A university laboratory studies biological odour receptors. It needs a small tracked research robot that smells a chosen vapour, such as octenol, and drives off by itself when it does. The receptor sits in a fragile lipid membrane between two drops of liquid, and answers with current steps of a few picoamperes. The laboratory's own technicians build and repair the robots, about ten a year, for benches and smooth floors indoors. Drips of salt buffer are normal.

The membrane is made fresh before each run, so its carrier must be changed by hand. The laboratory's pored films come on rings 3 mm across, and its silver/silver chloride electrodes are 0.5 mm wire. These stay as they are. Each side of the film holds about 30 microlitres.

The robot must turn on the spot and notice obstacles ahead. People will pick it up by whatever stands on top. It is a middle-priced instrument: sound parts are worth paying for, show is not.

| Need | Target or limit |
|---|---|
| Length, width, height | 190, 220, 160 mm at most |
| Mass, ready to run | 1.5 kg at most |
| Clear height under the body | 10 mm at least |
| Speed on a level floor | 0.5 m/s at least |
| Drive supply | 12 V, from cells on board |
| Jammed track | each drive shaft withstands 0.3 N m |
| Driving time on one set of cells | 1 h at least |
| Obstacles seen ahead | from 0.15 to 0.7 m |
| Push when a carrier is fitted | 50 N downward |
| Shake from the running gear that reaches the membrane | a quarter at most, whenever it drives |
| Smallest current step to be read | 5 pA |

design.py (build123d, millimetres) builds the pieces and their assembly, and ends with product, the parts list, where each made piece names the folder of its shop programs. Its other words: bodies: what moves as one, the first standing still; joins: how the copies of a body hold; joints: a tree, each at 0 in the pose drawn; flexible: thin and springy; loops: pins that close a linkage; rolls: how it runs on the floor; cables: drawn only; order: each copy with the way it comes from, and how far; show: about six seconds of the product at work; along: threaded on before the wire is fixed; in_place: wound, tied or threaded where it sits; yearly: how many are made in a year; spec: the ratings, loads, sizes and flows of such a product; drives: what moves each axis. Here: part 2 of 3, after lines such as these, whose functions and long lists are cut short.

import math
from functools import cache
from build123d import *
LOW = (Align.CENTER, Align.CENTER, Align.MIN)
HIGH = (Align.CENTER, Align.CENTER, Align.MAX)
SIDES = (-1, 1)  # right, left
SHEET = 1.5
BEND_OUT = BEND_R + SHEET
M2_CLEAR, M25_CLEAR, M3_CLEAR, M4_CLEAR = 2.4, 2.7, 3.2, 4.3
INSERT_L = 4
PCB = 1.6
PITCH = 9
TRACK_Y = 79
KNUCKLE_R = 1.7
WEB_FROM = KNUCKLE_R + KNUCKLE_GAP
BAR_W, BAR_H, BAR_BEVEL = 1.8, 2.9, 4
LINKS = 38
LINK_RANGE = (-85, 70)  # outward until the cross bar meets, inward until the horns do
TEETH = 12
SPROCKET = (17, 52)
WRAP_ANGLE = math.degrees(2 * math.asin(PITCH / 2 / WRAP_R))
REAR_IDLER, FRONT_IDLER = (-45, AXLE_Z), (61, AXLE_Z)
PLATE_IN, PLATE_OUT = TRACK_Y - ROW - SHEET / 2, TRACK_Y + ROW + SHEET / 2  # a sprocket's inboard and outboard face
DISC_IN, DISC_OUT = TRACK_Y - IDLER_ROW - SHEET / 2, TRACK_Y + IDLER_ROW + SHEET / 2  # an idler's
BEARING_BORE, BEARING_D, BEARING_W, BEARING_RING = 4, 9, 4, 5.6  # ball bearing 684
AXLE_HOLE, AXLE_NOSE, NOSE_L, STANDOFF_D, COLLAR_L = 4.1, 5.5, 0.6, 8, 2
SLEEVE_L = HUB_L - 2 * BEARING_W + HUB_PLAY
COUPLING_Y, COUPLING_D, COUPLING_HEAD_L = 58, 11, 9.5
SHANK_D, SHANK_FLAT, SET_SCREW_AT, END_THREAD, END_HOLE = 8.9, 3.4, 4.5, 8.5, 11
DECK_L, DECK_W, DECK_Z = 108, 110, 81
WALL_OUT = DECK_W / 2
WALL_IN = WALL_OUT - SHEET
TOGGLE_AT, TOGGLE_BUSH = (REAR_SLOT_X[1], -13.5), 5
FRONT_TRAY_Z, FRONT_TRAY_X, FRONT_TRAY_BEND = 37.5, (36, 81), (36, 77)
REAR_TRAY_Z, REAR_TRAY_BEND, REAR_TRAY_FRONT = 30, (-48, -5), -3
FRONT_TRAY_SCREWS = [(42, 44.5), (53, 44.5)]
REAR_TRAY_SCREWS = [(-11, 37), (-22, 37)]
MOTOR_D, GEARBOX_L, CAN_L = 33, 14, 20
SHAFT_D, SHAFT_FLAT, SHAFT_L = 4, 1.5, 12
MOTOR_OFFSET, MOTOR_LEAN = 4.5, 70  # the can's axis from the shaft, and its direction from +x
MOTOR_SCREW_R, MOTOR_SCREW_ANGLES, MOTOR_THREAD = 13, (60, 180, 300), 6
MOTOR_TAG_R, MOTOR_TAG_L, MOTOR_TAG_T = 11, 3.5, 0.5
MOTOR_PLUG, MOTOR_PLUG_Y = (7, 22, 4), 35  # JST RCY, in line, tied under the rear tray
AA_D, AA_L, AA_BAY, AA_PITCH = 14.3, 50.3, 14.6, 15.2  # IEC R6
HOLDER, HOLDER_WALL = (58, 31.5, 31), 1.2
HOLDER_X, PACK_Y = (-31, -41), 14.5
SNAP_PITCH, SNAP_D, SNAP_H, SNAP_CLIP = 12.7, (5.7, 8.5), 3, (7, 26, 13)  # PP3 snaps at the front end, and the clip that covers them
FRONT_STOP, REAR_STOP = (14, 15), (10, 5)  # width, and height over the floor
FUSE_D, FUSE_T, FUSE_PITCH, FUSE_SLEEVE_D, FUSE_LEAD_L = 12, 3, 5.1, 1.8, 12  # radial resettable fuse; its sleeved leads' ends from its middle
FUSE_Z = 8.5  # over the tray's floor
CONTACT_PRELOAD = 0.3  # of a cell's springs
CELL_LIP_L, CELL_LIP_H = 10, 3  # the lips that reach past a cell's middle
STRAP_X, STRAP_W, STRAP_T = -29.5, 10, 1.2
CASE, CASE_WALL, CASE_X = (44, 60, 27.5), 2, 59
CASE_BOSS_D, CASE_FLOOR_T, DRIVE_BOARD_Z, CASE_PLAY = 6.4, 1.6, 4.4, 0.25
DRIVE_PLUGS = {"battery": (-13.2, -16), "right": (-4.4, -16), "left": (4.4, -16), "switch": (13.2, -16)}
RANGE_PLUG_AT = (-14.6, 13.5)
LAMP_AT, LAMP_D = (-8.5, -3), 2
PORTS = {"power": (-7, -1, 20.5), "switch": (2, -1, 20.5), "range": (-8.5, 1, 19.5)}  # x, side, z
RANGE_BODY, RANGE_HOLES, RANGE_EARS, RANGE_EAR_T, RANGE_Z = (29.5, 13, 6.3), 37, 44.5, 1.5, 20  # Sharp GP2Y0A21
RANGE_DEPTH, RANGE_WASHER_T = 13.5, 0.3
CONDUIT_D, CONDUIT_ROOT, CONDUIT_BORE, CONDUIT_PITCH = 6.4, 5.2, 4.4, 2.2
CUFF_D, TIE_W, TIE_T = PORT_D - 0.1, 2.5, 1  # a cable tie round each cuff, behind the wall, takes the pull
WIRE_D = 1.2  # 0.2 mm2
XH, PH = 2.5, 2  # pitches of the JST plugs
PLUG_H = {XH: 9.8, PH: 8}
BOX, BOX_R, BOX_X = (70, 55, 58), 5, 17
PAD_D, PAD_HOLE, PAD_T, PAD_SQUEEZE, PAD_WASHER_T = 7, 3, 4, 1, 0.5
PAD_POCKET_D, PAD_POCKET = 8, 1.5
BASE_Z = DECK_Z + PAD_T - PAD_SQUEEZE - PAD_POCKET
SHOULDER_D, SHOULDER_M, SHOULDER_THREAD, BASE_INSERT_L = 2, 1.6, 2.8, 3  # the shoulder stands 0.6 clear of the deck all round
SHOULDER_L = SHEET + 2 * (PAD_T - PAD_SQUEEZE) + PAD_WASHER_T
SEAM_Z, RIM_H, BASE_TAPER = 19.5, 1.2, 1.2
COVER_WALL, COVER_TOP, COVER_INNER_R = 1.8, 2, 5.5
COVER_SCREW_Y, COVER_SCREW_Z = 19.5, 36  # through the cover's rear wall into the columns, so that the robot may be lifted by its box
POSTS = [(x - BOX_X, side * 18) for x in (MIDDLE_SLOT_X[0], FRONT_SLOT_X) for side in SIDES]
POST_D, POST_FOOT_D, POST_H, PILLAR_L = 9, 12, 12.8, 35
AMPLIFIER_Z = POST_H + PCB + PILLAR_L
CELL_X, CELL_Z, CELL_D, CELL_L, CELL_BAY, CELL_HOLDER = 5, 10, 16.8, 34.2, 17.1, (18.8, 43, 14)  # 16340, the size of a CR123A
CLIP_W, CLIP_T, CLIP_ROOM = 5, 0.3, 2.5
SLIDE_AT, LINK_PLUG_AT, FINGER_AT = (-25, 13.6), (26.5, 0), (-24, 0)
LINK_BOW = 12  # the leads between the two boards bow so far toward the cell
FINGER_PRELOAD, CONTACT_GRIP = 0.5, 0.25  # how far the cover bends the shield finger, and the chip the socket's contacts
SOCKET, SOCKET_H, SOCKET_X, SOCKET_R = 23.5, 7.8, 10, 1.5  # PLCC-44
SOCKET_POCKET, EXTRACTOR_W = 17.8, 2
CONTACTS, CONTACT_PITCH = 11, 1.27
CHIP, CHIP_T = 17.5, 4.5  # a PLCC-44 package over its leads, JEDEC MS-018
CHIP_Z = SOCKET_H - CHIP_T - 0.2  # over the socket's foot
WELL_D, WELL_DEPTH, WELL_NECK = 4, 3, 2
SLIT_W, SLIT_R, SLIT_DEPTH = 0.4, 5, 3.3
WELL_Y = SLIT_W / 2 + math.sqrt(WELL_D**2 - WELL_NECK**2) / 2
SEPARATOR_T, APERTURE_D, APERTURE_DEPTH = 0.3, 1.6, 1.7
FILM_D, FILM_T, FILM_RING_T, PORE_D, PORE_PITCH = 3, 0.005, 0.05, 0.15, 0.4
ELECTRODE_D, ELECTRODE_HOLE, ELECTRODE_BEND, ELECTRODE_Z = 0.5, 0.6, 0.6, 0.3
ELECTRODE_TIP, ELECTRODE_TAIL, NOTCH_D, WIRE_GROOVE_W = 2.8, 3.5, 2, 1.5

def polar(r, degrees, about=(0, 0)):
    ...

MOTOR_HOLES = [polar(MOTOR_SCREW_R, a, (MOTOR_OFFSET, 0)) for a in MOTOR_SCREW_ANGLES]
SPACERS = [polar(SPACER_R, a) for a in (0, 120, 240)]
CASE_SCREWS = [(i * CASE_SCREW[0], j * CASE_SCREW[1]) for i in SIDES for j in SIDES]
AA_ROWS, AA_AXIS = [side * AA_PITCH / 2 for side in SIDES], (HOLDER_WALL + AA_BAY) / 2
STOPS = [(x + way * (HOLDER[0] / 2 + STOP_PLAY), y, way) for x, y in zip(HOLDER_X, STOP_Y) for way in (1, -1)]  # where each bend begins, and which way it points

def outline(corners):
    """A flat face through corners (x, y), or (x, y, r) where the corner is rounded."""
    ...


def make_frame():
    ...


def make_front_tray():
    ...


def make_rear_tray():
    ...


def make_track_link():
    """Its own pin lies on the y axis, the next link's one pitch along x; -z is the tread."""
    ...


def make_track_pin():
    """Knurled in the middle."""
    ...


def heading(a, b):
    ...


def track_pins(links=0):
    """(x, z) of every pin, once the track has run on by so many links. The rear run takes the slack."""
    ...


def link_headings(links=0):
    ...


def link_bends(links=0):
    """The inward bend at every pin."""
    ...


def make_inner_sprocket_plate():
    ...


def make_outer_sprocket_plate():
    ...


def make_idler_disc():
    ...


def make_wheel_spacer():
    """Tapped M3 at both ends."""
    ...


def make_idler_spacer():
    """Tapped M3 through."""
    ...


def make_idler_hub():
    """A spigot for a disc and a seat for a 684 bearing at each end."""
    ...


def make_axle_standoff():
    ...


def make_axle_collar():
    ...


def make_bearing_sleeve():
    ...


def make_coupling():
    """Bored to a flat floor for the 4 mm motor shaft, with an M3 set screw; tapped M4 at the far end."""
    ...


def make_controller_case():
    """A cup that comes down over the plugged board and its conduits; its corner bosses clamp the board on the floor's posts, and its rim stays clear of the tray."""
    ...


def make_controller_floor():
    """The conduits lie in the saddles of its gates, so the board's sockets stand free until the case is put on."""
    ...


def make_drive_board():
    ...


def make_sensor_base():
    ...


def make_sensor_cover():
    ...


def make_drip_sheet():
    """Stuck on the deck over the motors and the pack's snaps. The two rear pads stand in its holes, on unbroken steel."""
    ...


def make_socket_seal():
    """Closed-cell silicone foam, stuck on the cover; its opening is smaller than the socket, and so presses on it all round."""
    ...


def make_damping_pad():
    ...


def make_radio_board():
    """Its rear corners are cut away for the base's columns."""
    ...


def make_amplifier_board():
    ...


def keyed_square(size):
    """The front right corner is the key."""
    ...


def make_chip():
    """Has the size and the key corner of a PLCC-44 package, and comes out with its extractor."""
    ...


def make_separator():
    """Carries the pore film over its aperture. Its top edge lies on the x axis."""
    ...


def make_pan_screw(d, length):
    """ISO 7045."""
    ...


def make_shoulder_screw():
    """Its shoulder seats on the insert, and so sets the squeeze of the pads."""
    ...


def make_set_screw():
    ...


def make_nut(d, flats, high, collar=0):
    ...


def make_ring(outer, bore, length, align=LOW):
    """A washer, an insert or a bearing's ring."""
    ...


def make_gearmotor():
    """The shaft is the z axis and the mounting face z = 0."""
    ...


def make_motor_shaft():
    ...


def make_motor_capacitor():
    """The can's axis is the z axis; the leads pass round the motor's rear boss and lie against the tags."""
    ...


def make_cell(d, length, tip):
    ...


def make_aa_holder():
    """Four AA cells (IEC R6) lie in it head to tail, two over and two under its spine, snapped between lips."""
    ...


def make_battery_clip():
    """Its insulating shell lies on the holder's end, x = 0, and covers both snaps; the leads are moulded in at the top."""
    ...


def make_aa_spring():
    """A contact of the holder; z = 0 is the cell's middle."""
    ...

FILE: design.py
def make_pack_fuse():
    """Its leads point along y, and are spliced under shrink sleeves."""
    with BuildPart() as fuse:
        with Locations(Rot(0, 90, 0)):
            Cylinder(FUSE_D / 2, FUSE_T)
        fillet(fuse.edges().filter_by(GeomType.CIRCLE), 0.5)
        with Locations(*[Pos(0, 0, side * FUSE_PITCH / 2) * Rot(-90, 0, 0) for side in SIDES]):
            Cylinder(FUSE_SLEEVE_D / 2, FUSE_LEAD_L, align=LOW)
    return fuse.part


def make_motor_plug():
    """A keyed plug in its receptacle; its top is z = 0."""
    width, length, height = MOTOR_PLUG
    with BuildPart() as plug:
        Box(width, length * 2 / 3, height, align=HIGH)
        with Locations((0, 0, -0.6)):
            Box(width - 1.6, length, height - 1.2, align=HIGH)
    return plug.part


def make_flat_tie(width, height):
    """A cable tie drawn tight round a bundle that lies along y; its head is at +x."""
    with BuildPart() as tie:
        with BuildSketch(Plane.XZ):
            RectangleRounded(width + 2 * TIE_T, height + 2 * TIE_T, TIE_T)
            with Locations((width / 2 + 1.8, 0)):
                Rectangle(3.4, 4.4)
            Rectangle(width, height, mode=Mode.SUBTRACT)
        extrude(amount=TIE_W / 2, both=True)
    return tie.part


def make_strap():
    width, height = 2 * HOLDER[1], HOLDER[2] + SHEET
    with BuildPart() as strap:
        with BuildSketch(Plane.YZ):
            with Locations((0, height / 2)):
                RectangleRounded(width + 2 * STRAP_T, height + 2 * STRAP_T, STRAP_T)
                Rectangle(width, height, mode=Mode.SUBTRACT)
        extrude(amount=STRAP_W / 2, both=True)
    return strap.part


def make_toggle():
    """z = 0 is the shoulder under the deck."""
    with BuildPart() as toggle:
        Box(8.2, 5.2, 7.5, align=HIGH)
        Cylinder(TOGGLE_BUSH / 2, 6, align=LOW)
        with Locations((-2.5, 0, -7.5), (0, 0, -7.5), (2.5, 0, -7.5)):
            Box(0.6, 1.6, 3, align=HIGH)
        with Locations(Pos(0, 0, 5) * Rot(0, -7, 0)):
            Cone(1, 1.3, 9, align=LOW)
            with Locations((0, 0, 9)):
                Sphere(1.3)
    return toggle.part


def make_range_sensor():
    """Its back is z = 0 and it looks along z; its plug points to -y."""
    width, height, depth = RANGE_BODY
    with BuildPart() as sensor:
        Box(width, height, depth, align=LOW)
        with BuildSketch():
            SlotOverall(RANGE_EARS, RANGE_EARS - RANGE_HOLES)
            with Locations(*[(side * RANGE_HOLES / 2, 0) for side in SIDES]):
                Circle(1.6, mode=Mode.SUBTRACT)
        extrude(amount=RANGE_EAR_T)
        Box(width, 8.4, RANGE_DEPTH - 2, align=LOW)
        with Locations((-10.2, 0, 0)):
            Box(7.5, 7.2, RANGE_DEPTH, align=LOW)
        with Locations((4.6, 0, 0)):
            Box(18.6, 7.2, RANGE_DEPTH, align=LOW)
        with Locations((-10.2, 0, RANGE_DEPTH), (10, 0, RANGE_DEPTH)):  # lenses
            Hole(2.8, 0.8)
        with Locations((0, -height / 2 - 3, 1.2)):
            Box(10.1, 6, 5, align=LOW)
    return sensor.part


def make_plug(poles, pitch):
    """A JST board socket with its keyed plug: XH at 2.5 pitch, PH at 2."""
    length, depth, high = (poles - 1) * pitch + {XH: 4.9, PH: 3.9}[pitch], {XH: 5.7, PH: 4.5}[pitch], PLUG_H[pitch]
    with BuildPart() as plug:
        Box(length, depth, high - 2, align=LOW)
        Box(length - 1.6, depth - 1.6, high, align=LOW)
        with Locations((0, 0.5 - depth / 2, high - 2)):
            Box(pitch, 1, 1, align=LOW)
    return plug.part


def make_cable_tie():
    """Drawn tight round a cuff that lies along y, and trimmed."""
    with BuildPart() as tie:
        with BuildSketch(Plane.XZ):
            Circle(CUFF_D / 2 + TIE_T)
            with Locations((0, -CUFF_D / 2 - 1.8)):
                Rectangle(4.4, 3.4)
            Circle(CUFF_D / 2, mode=Mode.SUBTRACT)
        extrude(amount=TIE_W / 2, both=True)
    return tie.part


def make_light_pipe():
    with BuildPart() as pipe:
        Cylinder(LAMP_D / 2, CASE[2] - DRIVE_BOARD_Z - PCB - 2, align=HIGH)
        Cone(1.4, 0.9, 0.6, align=LOW)
    return pipe.part


def make_pillar():
    """Hexagon pillar, M3 stud below and M3 hole above."""
    with BuildPart() as pillar:
        with BuildSketch():
            RegularPolygon(2.5, 6, major_radius=False)
        extrude(amount=PILLAR_L)
        Cylinder(1.5, 6, align=HIGH)
        with Locations((0, 0, PILLAR_L)):
            Hole(1.5, 7)
    return pillar.part


def make_cell_holder():
    """For one 16340 cell, which lies along y between its two clips, snapped between lips."""
    (width, length, height), room = CELL_HOLDER, CELL_L + 2 * CLIP_ROOM
    with BuildPart() as holder:
        Box(width, length, height, align=LOW)
        with Locations((0, 0, CELL_Z - 4)):
            Box(width, room, height, align=LOW, mode=Mode.SUBTRACT)
        Box(width, CELL_LIP_L, CELL_Z + CELL_LIP_H, align=LOW)
        with Locations(Pos(0, 0, CELL_Z) * Rot(90, 0, 0)):
            Cylinder(CELL_BAY / 2, room, mode=Mode.SUBTRACT)
        with Locations(*[(0, side * (room - CLIP_T) / 2, 0) for side in SIDES]):
            Box(CLIP_W, CLIP_T, height, align=LOW, mode=Mode.SUBTRACT)
    return holder.part


def make_cell_clip():
    wall, tip, t = CELL_L / 2 + CLIP_ROOM, CELL_L / 2 - CONTACT_PRELOAD, CLIP_T
    with BuildPart() as clip:
        with BuildSketch(Plane.YZ):
            add(outline([(wall, 0), (wall, 5), (tip + t, CELL_Z - 1), (tip + t, CELL_Z + 1), (wall - 0.5, CELL_Z + 4), (wall - 0.5 - t, CELL_Z + 4),
                         (tip, CELL_Z + 1), (tip, CELL_Z - 1), (wall - t, 5), (wall - t, 0)]))
        extrude(amount=CLIP_W / 2, both=True)
    return clip.part


def make_slide_switch():
    with BuildPart() as switch:
        Box(4.4, 8.6, 4.4, align=LOW)
        with Locations((-6.2, 1, 2.2)):
            Box(8, 2, 2)
    return switch.part


def make_shield_finger():
    """A spring contact that ties the cover to the amplifier's ground."""
    high, t = BOX[2] - COVER_TOP - AMPLIFIER_Z - PCB + FINGER_PRELOAD, 0.15
    with BuildPart() as finger:
        with BuildSketch(Plane.XZ):
            add(outline([(-3, 0), (3, 0), (3, t), (-3 + 2 * t, t), (2, high - t), (3, high - t), (3, high), (2 - t, high), (-3, t)]))
        extrude(amount=1.25, both=True)
    return finger.part


def contact_places():
    return [Rot(0, 0, 90 * k) * Pos(CHIP / 2, (i - CONTACTS // 2) * CONTACT_PITCH, CHIP_Z - 0.5) for k in range(4) for i in range(CONTACTS)]


def socket_face(size):
    a, corner = size / 2, 2.2
    return outline([(-a, -a, SOCKET_R), (a - corner, -a), (a, corner - a), (a, a, SOCKET_R), (-a, a, SOCKET_R)])


def make_socket():
    with BuildPart() as socket:
        extrude(socket_face(SOCKET), SOCKET_H)
        extrude(Pos(0, 0, CHIP_Z) * keyed_square(SOCKET_POCKET), SOCKET_H, mode=Mode.SUBTRACT)
        with Locations(*contact_places()):
            Box(3.6, 0.7, SOCKET_H, align=LOW, mode=Mode.SUBTRACT)
        with PolarLocations(12.2, 2, 45):  # open slots, in which the extractor's hooks reach under the chip
            with Locations((0, 0, CHIP_Z - 1.5)):
                Box(5, EXTRACTOR_W, SOCKET_H, align=LOW, mode=Mode.SUBTRACT)
        with PolarLocations(13, 2, 135):  # shut pockets in the other two corners
            with Locations((0, 0, CHIP_Z)):
                Box(1.6, 1.6, SOCKET_H, align=LOW, mode=Mode.SUBTRACT)
    return socket.part


def make_socket_contacts():
    high = CHIP_T + 0.3
    with BuildPart() as contact:
        with BuildSketch(Plane.XZ):
            add(outline([(1.8, 0), (1.8, high, 0.6), (0.5, high, 0.5), (-CONTACT_GRIP, high - 1.2), (-CONTACT_GRIP, 1.6), (0.35 - CONTACT_GRIP, 1.6), (0.7, high - 0.4), (1.45, high - 0.4), (1.45, 0)]))
        extrude(amount=0.22, both=True)
    return Compound([place * contact.part.solid() for place in contact_places()])


def make_pore_film():
    """Comes stretched on a ring, by which it is handled. The membrane forms in its five pores."""
    with BuildPart() as film:
        Cylinder(FILM_D / 2, FILM_RING_T, align=LOW)
        with Locations((0, 0, FILM_T)):
            Cylinder(APERTURE_D / 2, FILM_RING_T, align=LOW, mode=Mode.SUBTRACT)
        with Locations((0, 0), *[(i * PORE_PITCH, j * PORE_PITCH) for i in SIDES for j in SIDES]):
            Hole(PORE_D / 2)
    return film.part


def make_electrode():
    """Soft wire, laid from a well's floor along the chip's groove and up its side to a contact."""
    reach = (CHIP - ELECTRODE_D) / 2 - WELL_Y
    with BuildPart() as wire:
        with BuildLine() as way:
            FilletPolyline((0, 0, ELECTRODE_TIP), (0, 0, ELECTRODE_Z), (0, reach, ELECTRODE_Z), (0, reach, ELECTRODE_TAIL), radius=ELECTRODE_BEND)
        with BuildSketch(Plane.XY.offset(ELECTRODE_TIP)):
            Circle(ELECTRODE_D / 2)
        sweep(path=way.line)
    return wire.part


def make_filling():
    """What fills a well, up to the slit at -y."""
    with BuildPart() as filling:
        Cylinder(WELL_D / 2, WELL_DEPTH - 0.4, align=LOW)
        with Locations((0, SLIT_W / 2 - WELL_Y - 1, 0)):
            Box(WELL_D, 2, WELL_DEPTH, align=LOW, mode=Mode.SUBTRACT)
        Cylinder(ELECTRODE_D / 2, ELECTRODE_TIP - CHIP_T + WELL_DEPTH, align=LOW, mode=Mode.SUBTRACT)
    return filling.part


# The ribbed conduits, each from its port in the controller's case
CONDUIT_WAYS = {
    "power": [(49, -37, 55), (41, -38.2, 47.8), (33, -37.5, 39.9), (24.5, -33, 35), (19.5, -23, 34), (18.5, -12, 34.5)],
    "switch": [(59, -39.5, 57), (51, -45.3, 53.5), (41, -45.7, 47.5), (33, -45.2, 39.9), (18.5, -42.5, 34.5), (4, -37, 39.5), (-8, -31.5, 53),
               (-24, -33, 60), (-39, -39, 61.5), (-46.5, -38.5, 63), (-50.5, -33, 65.5), (-50.5, -25, 68)],
    "range": [(52.5, 38, 55.5), (62, 41.5, 53), (75, 39, 51), (85, 30, 48.5), (88, 19, 44), (87, 10, 40)],
}


@cache
def conduit_way(name):
    x, side, z = PORTS[name]
    port = [(CASE_X + x, side * (CASE[1] / 2 + out), FRONT_TRAY_Z + z) for out in (-CASE_WALL - TIE_W - 0.3, -CASE_WALL - TIE_W / 2, -CASE_WALL / 2, 0.5)]
    return Edge.make_spline([Vector(p) for p in port + CONDUIT_WAYS[name]])


def stations(name, distances):
    """Planes square to a conduit, which don't twist along it."""
    way, planes, across = conduit_way(name), [], Vector(1, 0, 0)
    for s in distances:
        along = way.tangent_at(s / way.length)
        across = (across - along * across.dot(along)).normalized()
        planes.append(Plane(way.position_at(s / way.length), x_dir=across, z_dir=along))
    return planes


def make_conduit(name, cuff):
    """Ribbed, with a smooth shrunk cuff at the port."""
    ribs = int((conduit_way(name).length - cuff) / CONDUIT_PITCH)
    rows = [(cuff * k / 8, CUFF_D) for k in range(8)]
    rows += [(cuff + (k + part) * CONDUIT_PITCH, d) for k in range(ribs) for part, d in ((0, CONDUIT_ROOT), (0.3, CONDUIT_D), (0.7, CONDUIT_D))]
    planes = stations(name, [s for s, _ in rows])
    outer, bore = ([Wire.make_circle(d / 2, plane) for plane, d in zip(planes, sizes)] for sizes in ([d for _, d in rows], [CONDUIT_BORE] * len(rows)))
    with BuildPart() as conduit:
        add(Solid.make_loft(outer, ruled=True))
        add(Solid.make_loft(bore[:8:2] + bore[8:-1:3] + bore[-1:], ruled=True), mode=Mode.SUBTRACT)
    return conduit.part


# ================================================================ Places
def across(side, at, y, turn=0):
    """On an axis across the robot through at (x, z): z points outboard, and x lies turn degrees above forward."""
    x, z = polar(1, turn)
    return Location(Plane((at[0], side * y, at[1]), x_dir=(x, 0, z), z_dir=(0, side, 0)))


FLIP = Rot(180, 0, 0)
PINS = track_pins()
WINDOW_AT = (WEB_FROM + BAR_W + PITCH - KNUCKLE_R) / 2  # the middle of a tooth window, from the link's own pin
TOOTH_ANGLE = heading(SPROCKET, max(PINS, key=lambda pin: pin[1])) + (WINDOW_AT / PITCH - 2) * 360 / TEETH
SPROCKETS = [across(side, SPROCKET, 0, TOOTH_ANGLE) for side in SIDES]
IDLERS = [across(side, at, 0, turn) for side in SIDES for at, turn in ((FRONT_IDLER, 200), (REAR_IDLER, 95))]
WHEELS = [(at, PLATE_IN, PLATE_OUT) for at in SPROCKETS] + [(at, DISC_IN, DISC_OUT) for at in IDLERS]
MOTORS = [across(side, SPROCKET, WALL_IN, MOTOR_LEAN) for side in SIDES]
TRAY_SCREWS = [across(side, at, 0) for screws in (FRONT_TRAY_SCREWS, REAR_TRAY_SCREWS) for side in SIDES for at in screws]
HOLDERS = [Pos(x, PACK_Y + side * HOLDER[1] / 2, REAR_TRAY_Z + HOLDER[2] / 2) for x, side in zip(HOLDER_X, SIDES)]
AA_CELLS = [half * Pos(0, y, (HOLDER_WALL + AA_D) / 2) * Rot(0, -90 * side, 0) * Pos(0, 0, -AA_L / 2) for half in (Location(), FLIP) for y, side in zip(AA_ROWS, SIDES)]
BATTERY_CLIPS = [at * Pos(HOLDER[0] / 2, 0, AA_AXIS) for at in HOLDERS]
PACK_FUSE = Pos(STOPS[0][0] + BEND_OUT + FUSE_T / 2, STOPS[0][1], REAR_TRAY_Z + FUSE_Z)
MOTOR_PLUGS = [Pos(REAR_TRAY_FRONT - MOTOR_PLUG[0] / 2, side * MOTOR_PLUG_Y, REAR_TRAY_Z - SHEET) for side in SIDES]
CONTROLLER = Pos(CASE_X, 0, FRONT_TRAY_Z)
ON_DRIVE_BOARD = CONTROLLER * Pos(0, 0, DRIVE_BOARD_Z + PCB)
RANGE_SENSOR = CONTROLLER * Location(Plane((CASE[0] / 2, 0, RANGE_Z), x_dir=(0, 1, 0), z_dir=(1, 0, 0)))
RANGE_PLUG = ON_DRIVE_BOARD * Pos(*RANGE_PLUG_AT) * Rot(0, 0, 90)
SENSOR = Pos(BOX_X, 0, BASE_Z)
COVER_SCREWS = [SENSOR * Pos(-BOX[0] / 2, side * COVER_SCREW_Y, COVER_SCREW_Z) * Rot(0, -90, 0) for side in SIDES]
ON_RADIO_BOARD = SENSOR * Pos(0, 0, POST_H + PCB)
ON_AMPLIFIER = SENSOR * Pos(0, 0, AMPLIFIER_Z + PCB)
LINK_PLUGS = [ON_RADIO_BOARD * Pos(*LINK_PLUG_AT) * Rot(0, 0, 90), ON_AMPLIFIER * Pos(*LINK_PLUG_AT, -PCB) * Rot(0, 0, 90) * FLIP]
ON_CHIP = ON_AMPLIFIER * Pos(SOCKET_X, 0, CHIP_Z)
SEPARATOR = ON_CHIP * Pos(0, (SEPARATOR_T + FILM_RING_T) / 2, CHIP_T) * Rot(90, 0, 0)
WELLS = [ON_CHIP * Rot(0, 0, turn) * Pos(0, WELL_Y, 0) for turn in (0, 180)]
TOGGLE = Pos(*TOGGLE_AT, DECK_Z - SHEET)
LINK_PLACES = [Pos(x, side * TRACK_Y, z) * Rot(0, -way, 0) for side in SIDES for (x, z), way in zip(PINS, link_headings())]
BEARING_Y = (DISC_IN, DISC_IN + BEARING_W + SLEEVE_L)
AXLE_HEAD_Y = BEARING_Y[1] + BEARING_W + COLLAR_L
WASHER_T = 0.8


def up(z):
    return Pos(0, 0, z)


if __name__ == "__main__":
    m2x10, m25x6, m25x12, m3x6, m4x8, m4x45 = (make_pan_screw(*size) for size in ((2, 10), (2.5, 6), (2.5, 12), (3, 6), (4, 8), (4, 45)))
    m2_nut, m3_nut, m4_lock_nut = make_nut(2, 4, 1.6), make_nut(3, 5.5, 2.4), make_nut(4, 7, 3.2, 1.8)
    base_insert, m25_insert, m3_insert = (make_ring(d + 1, d, length, HIGH) for d, length in ((SHOULDER_M, BASE_INSERT_L), (2.5, INSERT_L), (3, INSERT_L)))
    m2_washer, pad_washer, shoulder_screw, cable_tie = make_ring(5, 2.2, RANGE_WASHER_T), make_ring(PAD_D, 2.2, PAD_WASHER_T), make_shoulder_screw(), make_cable_tie()
    outer_ring, inner_ring = make_ring(BEARING_D, BEARING_RING + 0.2, BEARING_W), make_ring(BEARING_RING, BEARING_BORE, BEARING_W)
    washer, set_screw, motor, shaft = make_ring(9, M4_CLEAR, WASHER_T), make_set_screw(), make_gearmotor(), make_motor_shaft()
    capacitor = make_motor_capacitor()
    coupling, inner_plate, outer_plate, spacer = make_coupling(), make_inner_sprocket_plate(), make_outer_sprocket_plate(), make_wheel_spacer()
    disc, hub, standoff, sleeve, collar = make_idler_disc(), make_idler_hub(), make_axle_standoff(), make_bearing_sleeve(), make_axle_collar()
    link, pin, holder, aa_cell = make_track_link(), make_track_pin(), make_aa_holder(), make_cell(AA_D, AA_L, 5.1)
    power_plug, link_plug, pad, pillar = make_plug(2, XH), make_plug(5, PH), make_damping_pad(), make_pillar()
    aa_spring, cell_clip, electrode, filling, idler_spacer = make_aa_spring(), make_cell_clip(), make_electrode(), make_filling(), make_idler_spacer()
    battery_clip, motor_plug, plug_tie = make_battery_clip(), make_motor_plug(), make_flat_tie(MOTOR_PLUG[0], MOTOR_PLUG[2] + SHEET)
    assembly = Compound(children=[
        Location() * make_frame(),  # Frame-1
        Location() * make_front_tray(),  # Front tray-1
        Location() * make_rear_tray(),  # Rear tray-1
        up(DECK_Z) * make_drip_sheet(),  # Drip sheet-1
        *[at * up(WALL_OUT) * m3x6 for at in TRAY_SCREWS],  # Tray screw
        *[at * up(WALL_IN - SHEET) * FLIP * m3_nut for at in TRAY_SCREWS],  # Tray nut
        *[at * motor for at in MOTORS],  # Gearmotor
        *[at * up(WALL_IN) * shaft for at in SPROCKETS],  # Motor shaft
        *[at * Pos(MOTOR_OFFSET, 0, -GEARBOX_L - CAN_L - MOTOR_TAG_L / 2) * capacitor for at in MOTORS],  # Motor capacitor
        *[at * Pos(*hole, SHEET) * m3x6 for at in MOTORS for hole in MOTOR_HOLES],  # Motor screw
        *[at * up(COUPLING_Y) * coupling for at in SPROCKETS],  # Coupling
        *[at * Pos(SHAFT_FLAT + 4, 0, COUPLING_Y + SET_SCREW_AT) * Rot(0, 90, 0) * set_screw for at in SPROCKETS],  # Set screw
        *[at * up(PLATE_IN) * inner_plate for at in SPROCKETS],  # Inner sprocket plate
        *[at * up(PLATE_OUT - SHEET) * outer_plate for at in SPROCKETS],  # Outer sprocket plate
        *[at * up(PLATE_OUT) * m4x8 for at in SPROCKETS],  # Sprocket screw
        *[at * Pos(*p, PLATE_IN + SHEET) * spacer for at in SPROCKETS for p in SPACERS],  # Wheel spacer
        *[at * Pos(*p, DISC_IN + SHEET) * idler_spacer for at in IDLERS for p in SPACERS],  # Idler spacer
        *[at * face * Pos(p[0], way * p[1]) * m3x6 for at, inner, outer in WHEELS for face, way in ((up(inner) * FLIP, -1), (up(outer), 1)) for p in SPACERS],  # Wheel screw
        *[at * up(y) * disc for at in IDLERS for y in (DISC_IN, DISC_OUT - SHEET)],  # Idler disc
        *[at * up(DISC_IN) * hub for at in IDLERS],  # Idler hub
        *[at * up(y) * outer_ring for at in IDLERS for y in BEARING_Y],  # Bearing outer ring
        *[at * up(y) * inner_ring for at in IDLERS for y in BEARING_Y],  # Bearing inner ring
        *[at * up(DISC_IN + BEARING_W) * sleeve for at in IDLERS],  # Bearing sleeve
        *[at * up(WALL_OUT) * standoff for at in IDLERS],  # Axle standoff
        *[at * up(AXLE_HEAD_Y) * FLIP * collar for at in IDLERS],  # Axle collar
        *[at * up(AXLE_HEAD_Y) * m4x45 for at in IDLERS],  # Axle
        *[at * up(WALL_IN - WASHER_T) * washer for at in IDLERS],  # Axle washer
        *[at * up(WALL_IN - WASHER_T) * FLIP * m4_lock_nut for at in IDLERS],  # Axle nut
        *[at * link for at in LINK_PLACES],  # Track link
        *[at * Rot(90, 0, 0) * pin for at in LINK_PLACES],  # Track pin
        *[at * holder for at in HOLDERS],  # Battery holder
        *[at * cell * up(AA_L / 2) * end * aa_spring for at in HOLDERS for cell in AA_CELLS for end in (Location(), FLIP)],  # Battery spring
        *[at * cell * aa_cell for at in HOLDERS for cell in AA_CELLS],  # AA cell
        *[at * battery_clip for at in BATTERY_CLIPS],  # Battery clip
        PACK_FUSE * make_pack_fuse(),  # Pack fuse-1
        PACK_FUSE * Pos(-SHEET / 2, 0) * Rot(90, 0, 0) * make_flat_tie(FUSE_T + SHEET, FUSE_D),  # Fuse tie-1
        *[at * motor_plug for at in MOTOR_PLUGS],  # Motor plug
        *[at * up((SHEET - MOTOR_PLUG[2]) / 2) * plug_tie for at in MOTOR_PLUGS],  # Plug tie
        Pos(STRAP_X, PACK_Y, REAR_TRAY_Z - SHEET) * make_strap(),  # Battery strap-1
        TOGGLE * make_toggle(),  # Toggle switch-1
        TOGGLE * up(SHEET) * make_nut(TOGGLE_BUSH, 7, 1.5),  # Toggle nut-1
        CONTROLLER * make_controller_floor(),  # Controller floor-1
        CONTROLLER * make_controller_case(),  # Controller case-1
        CONTROLLER * up(DRIVE_BOARD_Z) * make_drive_board(),  # Drive board-1
        *[ON_DRIVE_BOARD * Pos(*at) * power_plug for at in DRIVE_PLUGS.values()],  # Power plug
        RANGE_PLUG * make_plug(3, PH),  # Range plug-1
        *[ON_DRIVE_BOARD * Pos(*at) * FLIP * m25_insert for at in CASE_SCREWS],  # Case insert
        *[CONTROLLER * Pos(*at, -SHEET) * FLIP * m25x12 for at in CASE_SCREWS],  # Case screw
        CONTROLLER * Pos(*LAMP_AT, CASE[2]) * make_light_pipe(),  # Light pipe-1
        RANGE_SENSOR * make_range_sensor(),  # Range sensor-1
        *[RANGE_SENSOR * Pos(side * RANGE_HOLES / 2, 0, -CASE_WALL) * FLIP * m2x10 for side in SIDES],  # Range screw
        *[RANGE_SENSOR * Pos(side * RANGE_HOLES / 2, 0, RANGE_EAR_T) * m2_washer for side in SIDES],  # Range washer
        *[RANGE_SENSOR * Pos(side * RANGE_HOLES / 2, 0, RANGE_EAR_T + RANGE_WASHER_T) * Rot(0, 0, 30) * m2_nut for side in SIDES],  # Range nut
        Location() * make_conduit("power", 16.5),  # Power conduit-1
        Location() * make_conduit("switch", 18.5),  # Switch conduit-1
        Location() * make_conduit("range", 7.5),  # Range conduit-1
        *[CONTROLLER * Pos(x, side * (CASE[1] / 2 - CASE_WALL - TIE_W / 2), z) * cable_tie for x, side, z in PORTS.values()],  # Cable tie
        *[Pos(BOX_X + x, y, z) * pad for z in (DECK_Z, DECK_Z - SHEET - PAD_T + PAD_SQUEEZE * 0.6) for x, y in POSTS],  # Damping pad
        *[SENSOR * Pos(*at, PAD_POCKET - SHOULDER_L) * pad_washer for at in POSTS],  # Deck washer
        *[SENSOR * Pos(*at, PAD_POCKET - SHOULDER_L) * FLIP * shoulder_screw for at in POSTS],  # Deck screw
        SENSOR * make_sensor_base(),  # Sensor base-1
        *[SENSOR * Pos(*at, PAD_POCKET) * FLIP * base_insert for at in POSTS],  # Base insert
        *[SENSOR * Pos(*at, POST_H) * m3_insert for at in POSTS],  # Post insert
        SENSOR * up(POST_H) * make_radio_board(),  # Radio board-1
        ON_RADIO_BOARD * Pos(CELL_X, 0) * make_cell_holder(),  # Cell holder-1
        *[ON_RADIO_BOARD * Pos(CELL_X, 0) * Rot(0, 0, turn) * cell_clip for turn in (0, 180)],  # Cell clip
        ON_RADIO_BOARD * Pos(CELL_X, CELL_L / 2, CELL_Z - (CELL_BAY - CELL_D) / 2) * Rot(90, 0, 0) * make_cell(CELL_D, CELL_L, 6.3),  # Lithium cell-1
        ON_RADIO_BOARD * Pos(*SLIDE_AT) * make_slide_switch(),  # Slide switch-1
        *[at * link_plug for at in LINK_PLUGS],  # Link plug
        *[ON_RADIO_BOARD * Pos(*at) * pillar for at in POSTS],  # Pillar
        SENSOR * up(AMPLIFIER_Z) * make_amplifier_board(),  # Amplifier board-1
        *[ON_AMPLIFIER * Pos(*at) * m3x6 for at in POSTS],  # Board screw
        ON_AMPLIFIER * Pos(*FINGER_AT) * make_shield_finger(),  # Shield finger-1
        ON_AMPLIFIER * Pos(SOCKET_X, 0) * make_socket(),  # Chip socket-1
        ON_AMPLIFIER * Pos(SOCKET_X, 0) * make_socket_contacts(),  # Socket contacts-1
        ON_CHIP * make_chip(),  # Chip-1
        SEPARATOR * make_separator(),  # Separator-1
        SEPARATOR * Pos(0, -APERTURE_DEPTH, SEPARATOR_T) * make_pore_film(),  # Pore film-1
        *[at * electrode for at in WELLS],  # Electrode
        WELLS[0] * up(CHIP_T - WELL_DEPTH) * filling,  # Hydrogel-1
        WELLS[1] * up(CHIP_T - WELL_DEPTH) * filling,  # Droplet-1
        SENSOR * up(SEAM_Z) * make_sensor_cover(),  # Sensor cover-1
        SENSOR * Pos(SOCKET_X, 0, BOX[2]) * make_socket_seal(),  # Socket seal-1
        *[at * up(-COVER_WALL) * m25_insert for at in COVER_SCREWS],  # Cover insert
        *[at * m25x6 for at in COVER_SCREWS],  # Cover screw
    ])


# ================================================================ Wiring
def end_at(place, at, way):
    """A lead's end on a piece: its point and direction, given in the piece's coordinates."""
    point = (place * Pos(*at)).position
    return point, (place * Pos(Vector(at) + Vector(way))).position - point


def threaded(name, k, wires):
    """The way of the k-th wire through a conduit, outward from the controller."""
    length = conduit_way(name).length - CONDUIT_PITCH
    steps = int(length / 7)
    offset = polar(WIRE_D / 2 / math.sin(math.pi / wires) + 0.05, 360 * k / wires)
    return [(plane.from_local_coords(offset), plane.z_dir) for plane in stations(name, [length * i / steps for i in range(steps + 1)])]


def wire(colour, *way):
    """Through points, or (point, direction) pairs where the direction is given."""
    points = [Vector(p[0] if len(p) == 2 else p) for p in way]
    heads = [Vector(p[1]) if len(p) == 2 else (points[k + 1] - points[k]).normalized() + (points[k] - points[k - 1]).normalized() for k, p in enumerate(way)]
    return {"d": WIRE_D, "finish": f"{colour} plastic", "through": [["frame", [round(v, 2) for v in p], [round(v, 3) for v in h.normalized()]] for p, h in zip(points, heads)]}


def from_plug(place, pole, poles, pitch, way=1):
    return end_at(place, ((pole - (poles - 1) / 2) * pitch, 0, PLUG_H[pitch]), (0, 0, way))


def from_board(plug, pole):
    return from_plug(ON_DRIVE_BOARD * Pos(*DRIVE_PLUGS[plug]), pole, 2, XH)


def at_clip(holder, pole):
    return end_at(BATTERY_CLIPS[holder], (SNAP_CLIP[0] / 2, SIDES[pole] * WIRE_D, SNAP_CLIP[2] / 2), (0, 0, -1))


def from_fuse(lead):
    return end_at(PACK_FUSE, (0, FUSE_LEAD_L, SIDES[lead] * FUSE_PITCH / 2), (0, 1, 0))


def motor_leads(motor, pole):
    """From the board to the outer end of the motor's plug, and the plug's own pigtail from its inner end to the tag."""
    side, colour, step = SIDES[motor], ("red", "green")[pole], -SIDES[pole] * XH / 2
    outer, inner = (end_at(MOTOR_PLUGS[motor], (step, end * side * MOTOR_PLUG[1] / 2, -MOTOR_PLUG[2] / 2), (0, -side, 0)) for end in (1, -1))
    # The motors face opposite ways, so the left pigtail is crossed at its tags: plus on red runs both tracks the same way
    tag = end_at(MOTORS[motor], (MOTOR_OFFSET, -side * SIDES[pole] * MOTOR_TAG_R, -GEARBOX_L - CAN_L - MOTOR_TAG_L), (0, 0, 1))
    x, z = outer[0].X + 6 - step, outer[0].Z
    start = [(17 - step, 2, 32), (9 - step, 26, 28)] if side > 0 else [((12, step - 5, 29), (-1, 0, -0.5)), ((x + 6 - step, -14, z), (0, -1, 0))]
    bight = [((x + 6 - step, side * 44, z), (0, side, 0)), ((x, side * (52 - step), z), (-1, 0, 0))]
    return [wire(colour, from_board(("right", "left")[motor], pole), *threaded("power", 2 + 2 * motor + pole, 6), *start, *bight, outer),
            wire(("red", "black")[pole], inner, (0, side * (17 + step), z + 1.5), (9, side * (15 + step), 38), ((tag[0].X, side * 10, tag[0].Z - 6), (0, 0, 1)), tag)]


def link_lead(colour, pole):
    """Its bow is the slack by which the amplifier board is plugged and unplugged above its pillars."""
    start, end = from_plug(LINK_PLUGS[0], pole, 5, PH), from_plug(LINK_PLUGS[1], pole, 5, PH, -1)
    r = (end[0].Z - start[0].Z) / 4
    bow = [(r, r, (-1, 0, 0)), (LINK_BOW - r, r, (-1, 0, 0)), (LINK_BOW, 2 * r, (0, 0, 1)), (LINK_BOW - r, 3 * r, (1, 0, 0)), (r, 3 * r, (1, 0, 0))]
    return wire(colour, start, *[(start[0] + (-back, 0, rise), way) for back, rise, way in bow], end)


# The pack's leads loop under the deck, long enough to draw the holders out at the rear, where their clips are pulled off.
# The harness is made on the bench with its clips, fuse, plugs and toggle, and so is each motor's pigtail; nothing is soldered in the chassis.
CABLES = [
    wire("red", from_board("battery", 0), *threaded("power", 0, 6), (16, -4, 41), (12, -5, 57), (0, -20, 69), (-11, -29.5, 69), (-23, -29, 69), (-32, -22, 68),
         (-27, -12, 67), (-14, -7, 67), (-3, -3, 66), at_clip(0, 0)),
    wire("black", from_board("battery", 1), *threaded("power", 1, 6), (13, -2, 39), (9, -4, 55), (-2, -21, 66), (-11, -31, 67), (-22, -30.5, 67), (-32, -24, 65.5),
         (-36, -8, 65), (-34, 18, 65), (-24, 33, 66), (-13, 33, 66), at_clip(1, 1)),
    wire("black", from_fuse(1), ((2.5, 16, 46), (0, 0, 1)), (1.5, 15, 60), (-6, 12, 68), (-26, 10, 68), (-31, 4, 67), (-25, -1, 67), (-4, 0.5, 66), at_clip(0, 1)),
    wire("red", from_fuse(0), ((0, 19, 44), (0, 0, 1)), (-1.5, 18, 60), (-9, 16, 70), (-24, 16, 70), (-36, 21, 68), (-30, 28, 68), (-13, 29, 66), at_clip(1, 0)),
    *[lead for motor in range(2) for pole in range(2) for lead in motor_leads(motor, pole)],
    *[wire("red", from_board("switch", pole), *threaded("switch", pole, 2), end_at(TOGGLE, (-2.5 * pole, -0.8, -9.5), (0, 1, 0))) for pole in range(2)],
    *[wire(colour, from_plug(RANGE_PLUG, pole, 3, PH), *threaded("range", pole, 3), end_at(RANGE_SENSOR, ((pole - 1) * PH, -RANGE_BODY[1] / 2 - 6, 3.7), (0, 1, 0)))
      for pole, colour in enumerate(("yellow", "black", "red"))],
    *[link_lead(colour, pole) for pole, colour in enumerate(("red", "black", "white", "yellow", "blue"))],
]


# ================================================================ Product
def copies(piece, first, count=1):
    return [f"{piece}-{first + k}" for k in range(count)]


def put(names, way=None, travel=15):
    return {"put": names, **({"from": way, "travel": travel} if way else {})}


def made(folder, material, finish, **more):
    return {"folder": folder, "material": material, "finish": finish, **more}


def thread(male, d, pitch, start, end):
    return {"male": male, "d": d, "pitch": pitch, "from": list(start), "to": list(end)}


UP, DOWN = [0, 0, 1], [0, 0, -1]
DRAWN_BENDS, CLOSING_PIN, POSES_A_LINK = link_bends(), 31, 4
SIDE_NAMES = ("right", "left")
IDLER_NAMES = [f"{side} {end} idler" for side in SIDE_NAMES for end in ("front", "rear")]
STAINLESS, BRASS = ("stainless steel 304", "stainless steel"), ("brass C360", "brass")
MOTOR_NAME = "DC gear motor 33GB-520-18.7, 12 V, 350 rpm"
SOCKET_NAME = "PLCC-44 socket, through-hole"
HOLDER_NAME, CELL_HOLDER_NAME = "battery holder 4 x AA, two on two, with PP3 snaps", "board holder with clips for one 16340 or CR123A"
LOCKED = [("Sprocket screw", "Coupling", [1, 2]), ("Set screw", "Coupling", [1, 2]), ("Motor screw", "Gearmotor", [1, 1, 1, 2, 2, 2]),
          ("Tray screw", "Tray nut", range(1, 9)), ("Case screw", "Case insert", range(1, 5)), ("Deck screw", "Base insert", range(1, 5)), ("Range screw", "Range nut", [1, 2])]
CONDUITS = [f"{name.capitalize()} conduit-1" for name in PORTS]

SPACER_NAMES = copies("Wheel spacer", 1, 3 * len(SPROCKETS)) + copies("Idler spacer", 1, 3 * len(IDLERS))
CABLE_TIE = {"bought": "cable tie 2.5 x 100", "material": "PA6", "finish": "black plastic", "flexible": True}
CONDUIT = {"bought": "slit ribbed conduit 6.4 with shrink cuff", "material": "PA6", "finish": "black plastic", "flexible": True}


def wheel_parts(wheel):
    return SPACER_NAMES[3 * wheel:3 * wheel + 3] + copies("Wheel screw", 6 * wheel + 1, 6)


def sprocket_steps(k):
    out, inward = [0, SIDES[k], 0], [0, -SIDES[k], 0]
    x, z = polar(1, TOOTH_ANGLE)
    return [{"group": f"sprocket {k + 1}", "steps": [
                put([f"Inner sprocket plate-{k + 1}"]), put(copies("Wheel spacer", 3 * k + 1, 3), out), put(copies("Wheel screw", 6 * k + 1, 3), inward),
                put([f"Outer sprocket plate-{k + 1}"], out), put(copies("Wheel screw", 6 * k + 4, 3), out),
                put([f"Coupling-{k + 1}"], inward, 25), put([f"Sprocket screw-{k + 1}"], out)]},
            put([f"@sprocket {k + 1}"], out, 20), put([f"Set screw-{k + 1}"], [x, 0, z])]


def idler_steps(k):
    out, inward, wheel = [0, SIDES[k // 2], 0], [0, -SIDES[k // 2], 0], k + 2
    bearing = [[f"Bearing outer ring-{n}", f"Bearing inner ring-{n}"] for n in (2 * k + 1, 2 * k + 2)]
    return [{"group": f"idler {k + 1}", "steps": [
                put([f"Idler hub-{k + 1}"]), put(bearing[0], inward), put([f"Bearing sleeve-{k + 1}"], out, 20), put(bearing[1], out),
                put([f"Idler disc-{2 * k + 1}"], inward), put(copies("Idler spacer", 3 * k + 1, 3), out, 20), put(copies("Wheel screw", 6 * wheel + 1, 3), inward),
                put([f"Idler disc-{2 * k + 2}"], out), put(copies("Wheel screw", 6 * wheel + 4, 3), out),
                put([f"Axle collar-{k + 1}"], out), put([f"Axle-{k + 1}"], out, 50), put([f"Axle standoff-{k + 1}"], inward, 25)]},
            put([f"@idler {k + 1}"], out, 20), put([f"Axle washer-{k + 1}"], inward), put([f"Axle nut-{k + 1}"], inward)]


def tray_steps(first):
    return [step for n in range(4) for step in (put([f"Tray screw-{first + n}"], [0, SIDES[n // 2], 0]), put([f"Tray nut-{first + n}"], [0, -SIDES[n // 2], 0], 6))]


def battery_steps(k):
    """A holder goes in over its rear stop and drops between the two."""
    return [{"group": f"battery {k + 1}", "steps": [put([f"Battery holder-{k + 1}", *copies("Battery spring", 8 * k + 1, 8)]), put(copies("AA cell", 4 * k + 1, 2), UP, 20),
                                                    put(copies("AA cell", 4 * k + 3, 2), DOWN, 20), put([f"Battery clip-{k + 1}"], [1, 0, 0])]},
            {"put": [f"@battery {k + 1}"], "path": [[0, 0, REAR_STOP[1] + 0.5], [-80, 0, 0]]}]


def on_track(k, point):
    return [point[0], SIDES[k] * TRACK_Y, point[1]]


def track_joints(k):
    side = SIDE_NAMES[k]
    joints = [{"name": f"{side} track", "on": "frame", "moves": f"{side} link 1", "at": on_track(k, REAR_IDLER), "axis": [0, 1, 0], "range": [0, 3 * WRAP_ANGLE]}]
    for n in [*range(2, CLOSING_PIN), 1, *range(LINKS, CLOSING_PIN, -1)]:
        way, bend = 1 if 1 < n < CLOSING_PIN else -1, DRAWN_BENDS[n - 1]
        on, moves = (f"{side} link {(n - 2) % LINKS + 1}", f"{side} link {n}")[::way]
        joints.append({"name": f"{side} pin {n}", "on": on, "moves": moves, "at": on_track(k, PINS[n - 1]), "axis": [0, -way, 0], "range": [round(end - bend) for end in LINK_RANGE]})
    return [{**joint, "type": "hinge", "limp": True} for joint in joints]


@cache
def track_pose(links):
    bends = {f"pin {n + 1}": bend - drawn for n, (bend, drawn) in enumerate(zip(link_bends(links), DRAWN_BENDS)) if n + 1 != CLOSING_PIN}
    return {f"{side} {name}": round(value, 3) for side in SIDE_NAMES for name, value in {"track": links * WRAP_ANGLE, **bends}.items()}


def drive(start, end, seconds):
    """A run from start to end, counted in links."""
    way, steps = 1 if end > start else -1, []
    for link in range(start, end, way):
        first, *parts = [k / POSES_A_LINK for k in range(POSES_A_LINK + 1)][::way]
        steps.append({"move": track_pose(first), "seconds": 0})
        for part in parts:
            run = link + part - first
            wheels = {"roll": run * PITCH, **{f"{side} drive": run * 360 / TEETH for side in SIDE_NAMES}}
            steps.append({"move": {**wheels, **track_pose(part)}, "seconds": seconds / abs(end - start) / POSES_A_LINK, "steady": True})
    return steps


product = {
    "name": "Odour-sensing tracked robot",
    "yearly": 10,
    "pieces": {
        "Frame": made("frame", *STAINLESS),
        "Front tray": made("front_tray", *STAINLESS),
        "Rear tray": made("rear_tray", *STAINLESS),
        "Inner sprocket plate": made("inner_sprocket_plate", *STAINLESS),
        "Outer sprocket plate": made("outer_sprocket_plate", *STAINLESS),
        "Idler disc": made("idler_disc", *STAINLESS),
        "Wheel spacer": made("wheel_spacer", *BRASS),
        "Idler spacer": made("idler_spacer", *BRASS),
        "Coupling": made("coupling", *BRASS),
        "Idler hub": made("idler_hub", *BRASS),
        "Bearing sleeve": made("bearing_sleeve", *BRASS),
        "Axle standoff": made("axle_standoff", *BRASS),
        "Axle collar": made("axle_collar", *BRASS),
        "Track link": made("track_link", "acetal (POM)", "black plastic"),
        "Track pin": made("track_pin", *STAINLESS),
        "Controller case": made("controller_case", "PETG", "black plastic"),
        "Controller floor": made("controller_floor", "PETG", "black plastic"),
        "Drive board": made("drive_board", "FR4", "green plastic"),
        "Sensor base": made("sensor_base", "PETG", "#161b52 plastic"),
        "Sensor cover": made("sensor_cover", "aluminium 6061-T6", "aluminium"),
        "Damping pad": made("damping_pad", "foam", "black rubber"),
        "Drip sheet": made("drip_sheet", "PET", "clear"),
        "Socket seal": made("socket_seal", "foam", "black rubber"),
        "Radio board": made("radio_board", "FR4", "green plastic"),
        "Amplifier board": made("amplifier_board", "FR4", "green plastic"),
        "Chip": made("chip", "acrylic", "clear"),
        "Separator": made("separator", "PET", "clear"),
        "Pore film": {"bought": "parylene film 0.005 for lipid bilayers, five pores of 0.15, on a PET ring 3 x 0.05", "material": "PET", "finish": "clear"},
        "Electrode": {"bought": "Ag/AgCl wire electrode: solid silver 0.5, its tip chlorided", "material": "silver", "finish": "silver"},
        "Gearmotor": {"bought": MOTOR_NAME, "material": "steel", "finish": "zinc steel", "grams": 98, "threads": [thread(False, 3, 0.5, (*p, 0), (*p, -MOTOR_THREAD)) for p in MOTOR_HOLES]},
        "Motor shaft": {"bought": MOTOR_NAME, "material": "steel", "finish": "steel", "grams": 2},
        "Motor capacitor": {"bought": "ceramic disc capacitor 10 nF 50 V, for suppression of brush noise", "material": "ceramic", "finish": "#c8862e paint", "grams": 0.2},
        "Bearing outer ring": {"bought": "BEARING 684"},
        "Bearing inner ring": {"bought": "BEARING 684"},
        **{name: {"bought": size, "finish": "stainless steel"} for name, size in {
            "Tray screw": "ISO7045 M3x6", "Motor screw": "ISO7045 M3x6", "Wheel screw": "ISO7045 M3x6", "Board screw": "ISO7045 M3x6",
            "Sprocket screw": "ISO7045 M4x8", "Axle": "ISO7045 M4x45", "Case screw": "ISO7045 M2.5x12", "Cover screw": "ISO7045 M2.5x6", "Range screw": "ISO7045 M2x10",
            "Tray nut": "ISO4032 M3", "Range nut": "ISO4032 M2", "Axle nut": "ISO10511 M4", "Axle washer": "ISO7089 M4", "Range washer": "ISO7089 M2"}.items()},
        "Set screw": {"bought": "ISO4026 M3x4"},
        "Case insert": {"bought": "INSERT M2.5x4"},
        "Cover insert": {"bought": "INSERT M2.5x4"},
        "Base insert": {"bought": "INSERT M1.6x3"},
        "Post insert": {"bought": "INSERT M3x4"},
        "Deck washer": {"bought": "large washer 2.2 x 7 x 0.5", "material": "stainless steel", "finish": "stainless steel"},
        "Deck screw": {"bought": "socket shoulder screw 2 x 8, M1.6", "material": "stainless steel", "finish": "stainless steel",
                       "threads": [thread(True, SHOULDER_M, 0.35, (0, 0, -SHOULDER_L), (0, 0, -SHOULDER_L - SHOULDER_THREAD))]},
        "Pillar": {"bought": "hexagon pillar M3 x 35, male-female", "material": "brass", "finish": "brass",
                   "threads": [thread(True, 3, 0.5, (0, 0, 0), (0, 0, -6)), thread(False, 3, 0.5, (0, 0, PILLAR_L), (0, 0, PILLAR_L - 7))]},
        "AA cell": {"bought": "high-drain primary cell AA (IEC FR6, lithium iron disulfide), 1.5 V 3 Ah, 4 A in pulses, with PTC protection", "material": "steel",
                    "finish": "#b8962e paint", "grams": 15},
        "Battery holder": {"bought": HOLDER_NAME, "material": "PP", "finish": "black plastic", "grams": 13},
        "Battery spring": {"bought": HOLDER_NAME, "material": "spring steel", "finish": "chrome", "flexible": True},
        "Battery clip": {"bought": "PP3 snap clip with insulating shell and moulded-in leads", "material": "PP", "finish": "black plastic", "grams": 2},
        "Pack fuse": {"bought": "resettable fuse MF-R300, 30 V 3 A, sleeved", "material": "HDPE", "finish": "black plastic", "grams": 1},
        "Battery strap": {"bought": "hook-and-loop strap 10 x 250", "material": "fabric", "finish": "black fabric", "flexible": True},
        "Toggle switch": {"bought": "sub-miniature toggle switch 28 V 3 A", "material": "steel", "finish": "chrome", "grams": 3, "threads": [thread(True, TOGGLE_BUSH, 0.5, (0, 0, 0), (0, 0, 6))]},
        "Toggle nut": {"bought": "panel nut M5 x 0.5", "material": "brass", "finish": "chrome", "threads": [thread(False, TOGGLE_BUSH, 0.5, (0, 0, 0), (0, 0, 1.5))]},
        "Range sensor": {"bought": "infrared range sensor Sharp GP2Y0A21YK0F, 5 V, with its plug", "material": "ABS", "finish": "#2b2b2e plastic", "grams": 3.6},
        "Power plug": {"bought": "JST XH 2-pole socket and plug, 3 A", "material": "PA6", "finish": "white plastic"},
        "Motor plug": {"bought": "JST RCY 2-pole in-line plug and receptacle, 3 A", "material": "PA6", "finish": "red plastic"},
        "Range plug": {"bought": "JST PH 3-pole socket and plug, 2 A", "material": "PA6", "finish": "white plastic"},
        "Link plug": {"bought": "JST PH 5-pole socket and plug, 2 A", "material": "PA6", "finish": "white plastic"},
        "Light pipe": {"bought": "light pipe 2 x 19.5", "material": "PC", "finish": "clear"},
        "Power conduit": CONDUIT, "Switch conduit": CONDUIT, "Range conduit": CONDUIT,
        "Cable tie": CABLE_TIE, "Plug tie": CABLE_TIE, "Fuse tie": CABLE_TIE,
        "Cell holder": {"bought": CELL_HOLDER_NAME, "material": "PA6", "finish": "black plastic", "grams": 4},
        "Cell clip": {"bought": CELL_HOLDER_NAME, "material": "spring steel", "finish": "chrome", "flexible": True},
        "Lithium cell": {"bought": "lithium-ion cell 16340 (RCR123A), 3.7 V 0.65 Ah, with protection circuit and PTC", "material": "steel", "finish": "#d8d8d8 paint", "grams": 18},
        "Slide switch": {"bought": "right-angle slide switch 12 V 0.5 A", "material": "PA6", "finish": "black plastic"},
        "Shield finger": {"bought": "shield spring contact, 5.5 high", "material": "phosphor bronze", "finish": "gold", "flexible": True},
        "Chip socket": {"bought": SOCKET_NAME, "material": "PBT-GF30", "finish": "black plastic"},
        "Socket contacts": {"bought": SOCKET_NAME, "material": "phosphor bronze", "finish": "chrome", "flexible": True},
        # Gel and droplet are mixed in the laboratory, pipetted in as liquids and held by wetting. Each runs on into the aperture, and they meet in the pores
        # of the film; that last stretch and the membrane are left out
        "Hydrogel": {"bought": "agarose gel, 30 microlitres", "material": "gel", "finish": "clear"},
        "Droplet": {"bought": "buffer droplet with receptors in lipid oil, 30 microlitres", "material": "gel", "finish": "clear"},
    },
    # The front axles are set in their slots, and like the rear ones clamped at 1.2 N m; the two switches' levers move. Here all are fast to the frame
    "bodies": {
        "frame": ["Frame-1"],
        **{f"{side} sprocket": [f"{piece}-{k + 1}" for piece in ("Motor shaft", "Coupling", "Set screw", "Inner sprocket plate", "Outer sprocket plate", "Sprocket screw")] + wheel_parts(k)
           for k, side in enumerate(SIDE_NAMES)},
        **{name: [f"Idler hub-{k + 1}", *copies("Idler disc", 2 * k + 1, 2), *copies("Bearing outer ring", 2 * k + 1, 2), *wheel_parts(k + 2)] for k, name in enumerate(IDLER_NAMES)},
        **{f"{side} link {n}": [f"Track link-{k * LINKS + n}", f"Track pin-{k * LINKS + n}"] for k, side in enumerate(SIDE_NAMES) for n in range(1, LINKS + 1)},
    },
    "joins": [
        *[[f"Track pin-{n}", f"Track link-{n}", "press"] for n in range(1, 2 * LINKS + 1)],
        *[[f"Bearing outer ring-{n + 1}", f"Idler hub-{n // 2 + 1}", "press"] for n in range(8)],
        # The inserts are melted in, and hold by their knurl
        *[[name, "Controller case-1", "press"] for name in copies("Case insert", 1, 4)],
        *[[name, "Sensor base-1", "press"] for name in copies("Base insert", 1, 4) + copies("Post insert", 1, 4) + copies("Cover insert", 1, 2)],
        *[[name, "Controller floor-1", "glue"] for name in CONDUITS], ["Light pipe-1", "Controller case-1", "glue"],
        *[[name, "Frame-1", "glue"] for name in copies("Damping pad", 1, 8)],
        ["Drip sheet-1", "Frame-1", "glue"], ["Socket seal-1", "Sensor cover-1", "glue"],
        *[[f"Cable tie-{n + 1}", name, "tie"] for n, name in enumerate(CONDUITS)],
        *[[tie, name, "tie"] for tie, held in (("Plug tie-1", "Motor plug-1"), ("Plug tie-2", "Motor plug-2"), ("Fuse tie-1", "Pack fuse-1")) for name in (held, "Rear tray-1")],
        # The screws that the tracks shake or the drive turns are set with a weak threadlocker, and undo with their tool
        *[[f"{screw}-{n}", f"{seat}-{k}", "glue"] for screw, seat, seats in LOCKED for n, k in enumerate(seats, 1)],
        *[[f"Wheel screw-{n + 1}", SPACER_NAMES[3 * (n // 6) + n % 3], "glue"] for n in range(6 * len(WHEELS))],
        *[[f"Motor capacitor-{n}", f"Gearmotor-{n}", "solder"] for n in (1, 2)],
        # Plugs, socket, switch and clips stand on pins that pass through their boards; the pins aren't drawn
        *[[name, "Drive board-1", "solder"] for name in copies("Power plug", 1, 4) + ["Range plug-1"]],
        *[[name, "Radio board-1", "solder"] for name in ("Cell holder-1", "Cell clip-1", "Cell clip-2", "Slide switch-1", "Link plug-1")],
        *[[name, "Amplifier board-1", "solder"] for name in ("Chip socket-1", "Shield finger-1", "Link plug-2")],
        *[[name, "Chip-1", "glue"] for name in ("Separator-1", "Electrode-1", "Electrode-2")], ["Pore film-1", "Separator-1", "glue"],
        *[[name, "Chip-1", "rests"] for name in ("Hydrogel-1", "Droplet-1")],
        *[[f"AA cell-{n + 1}", f"Battery holder-{n // 4 + 1}", "snap"] for n in range(8)],
        *[["Battery strap-1", name, "tie"] for name in ("Battery holder-1", "Battery holder-2", "Rear tray-1")],
        *[[f"Battery clip-{n}", f"Battery holder-{n}", "clamp"] for n in (1, 2)],
        ["Lithium cell-1", "Cell holder-1", "snap"], ["Chip-1", "Socket contacts-1", "clamp"], ["Sensor cover-1", "Sensor base-1", "snap"],
    ],
    "joints": [
        *[{"name": f"{side} drive", "type": "hinge", "on": "frame", "moves": f"{side} sprocket", "at": on_track(k, SPROCKET), "axis": [0, 1, 0]} for k, side in enumerate(SIDE_NAMES)],
        *[{"name": name, "type": "hinge", "on": "frame", "moves": name, "at": list((at * up(TRACK_Y)).position), "axis": [0, 1, 0]} for name, at in zip(IDLER_NAMES, IDLERS)],
        *track_joints(0), *track_joints(1),
    ],
    "loops": [{"between": [f"{side} link {CLOSING_PIN - 1}", f"{side} link {CLOSING_PIN}"], "at": on_track(k, PINS[CLOSING_PIN - 1]), "axis": [0, 1, 0]} for k, side in enumerate(SIDE_NAMES)],
    # The peak torque is that of the drivers' current limit, 1.37 A; the motor's stall torque is about 0.55 N m.
    # Each track pulls 8.6 N at the rated torque, and runs at 0.63 m/s without load.
    "drives": [{"joint": f"{side} drive", "by": [f"Gearmotor-{k + 1}", f"Motor shaft-{k + 1}"], "rated": 0.15, "peak": 0.3, "speed": 2100} for k, side in enumerate(SIDE_NAMES)],
    "rolls": {"along": [1, 0, 0], "wheels": [[name, f"Idler disc-{2 * k + 2}"] for k, name in enumerate(IDLER_NAMES)]},
    # 12 V, 2.9 A at most: eight FR6 AA cells, two snap clips with a resettable fuse between them, two leads in the power conduit, the board's 3 A fuse,
    #   the toggle (two leads in the switch conduit), and a diode against a reversed pack. With both motors at the limit the cells hold 1.15 V each for
    #   most of their life and the rest takes 0.45 ohm, so the rail holds 7.9 V; the limit needs 7.7, and the bridges and the regulator 6.5. Alkaline cells sag too far.
    #   Each gearmotor: a DRV8870 bridge limited to 1.37 A, an XH plug, two leads in the power conduit, an in-line plug, and 10 nF across its tags. A comparator on the bridges' shunts
    #   tells the controller of more than 0.8 A, and it stops both after half a second of that. A second one tells it of less than 10.5 V on the motors' rail, behind the diode,
    #   and it ends the run after half a second of that in straight driving. No brakes, no encoders; the toggle is the stop.
    # 5 V, 0.5 A, stepped down from the pack: the comparators, and the range sensor by a PH plug and three leads in the range conduit; its signal goes to the controller's ADC.
    # 3.3 V, 0.25 A, from 5 V: the radio controller ESP-WROOM-02 and the lamp.
    # 3.3 V, 0.3 A, in the sensor unit: its own protected 3.7 V cell, which is charged outside, resettable fuse, slide switch, diode and regulator; it feeds the radio,
    #   and the amplifier board by five leads between PH plugs.
    # 2.9 V, 5 mA, by a low-noise regulator on the amplifier board: the electrometer stage and its converter. A 2.5 V reference gives their scale and the membrane's bias.
    "cables": CABLES,
    "order": [
        put(["Frame-1"]),
        {"group": "sensor unit", "steps": [
            put(["Sensor base-1"]), put(copies("Base insert", 1, 4), DOWN), put(copies("Post insert", 1, 4), UP, 25), put(copies("Cover insert", 1, 2), [-1, 0, 0]),
            {"group": "radio", "steps": [put(["Radio board-1"]), put(["Cell holder-1", *copies("Cell clip", 1, 2)], UP), put(["Slide switch-1", "Link plug-1"], UP), put(["Lithium cell-1"], UP, 20)]},
            put(["@radio"], UP, 35), put(copies("Pillar", 1, 4), UP, 25),
            {"group": "amplifier", "steps": [put(["Amplifier board-1"]), put(["Chip socket-1", "Socket contacts-1"], UP), put(["Shield finger-1"], UP), put(["Link plug-2"], DOWN)]},
            put(["@amplifier"], UP), put(copies("Board screw", 1, 4), UP), put(["Sensor cover-1"], UP, 45), put(copies("Cover screw", 1, 2), [-1, 0, 0]),
            put(["Socket seal-1"], UP)]},
        put(["Drip sheet-1"], UP), put(copies("Damping pad", 1, 4), UP), put(["@sensor unit"], UP), put(copies("Damping pad", 5, 4), DOWN), put(copies("Deck washer", 1, 4), DOWN), put(copies("Deck screw", 1, 4), DOWN),
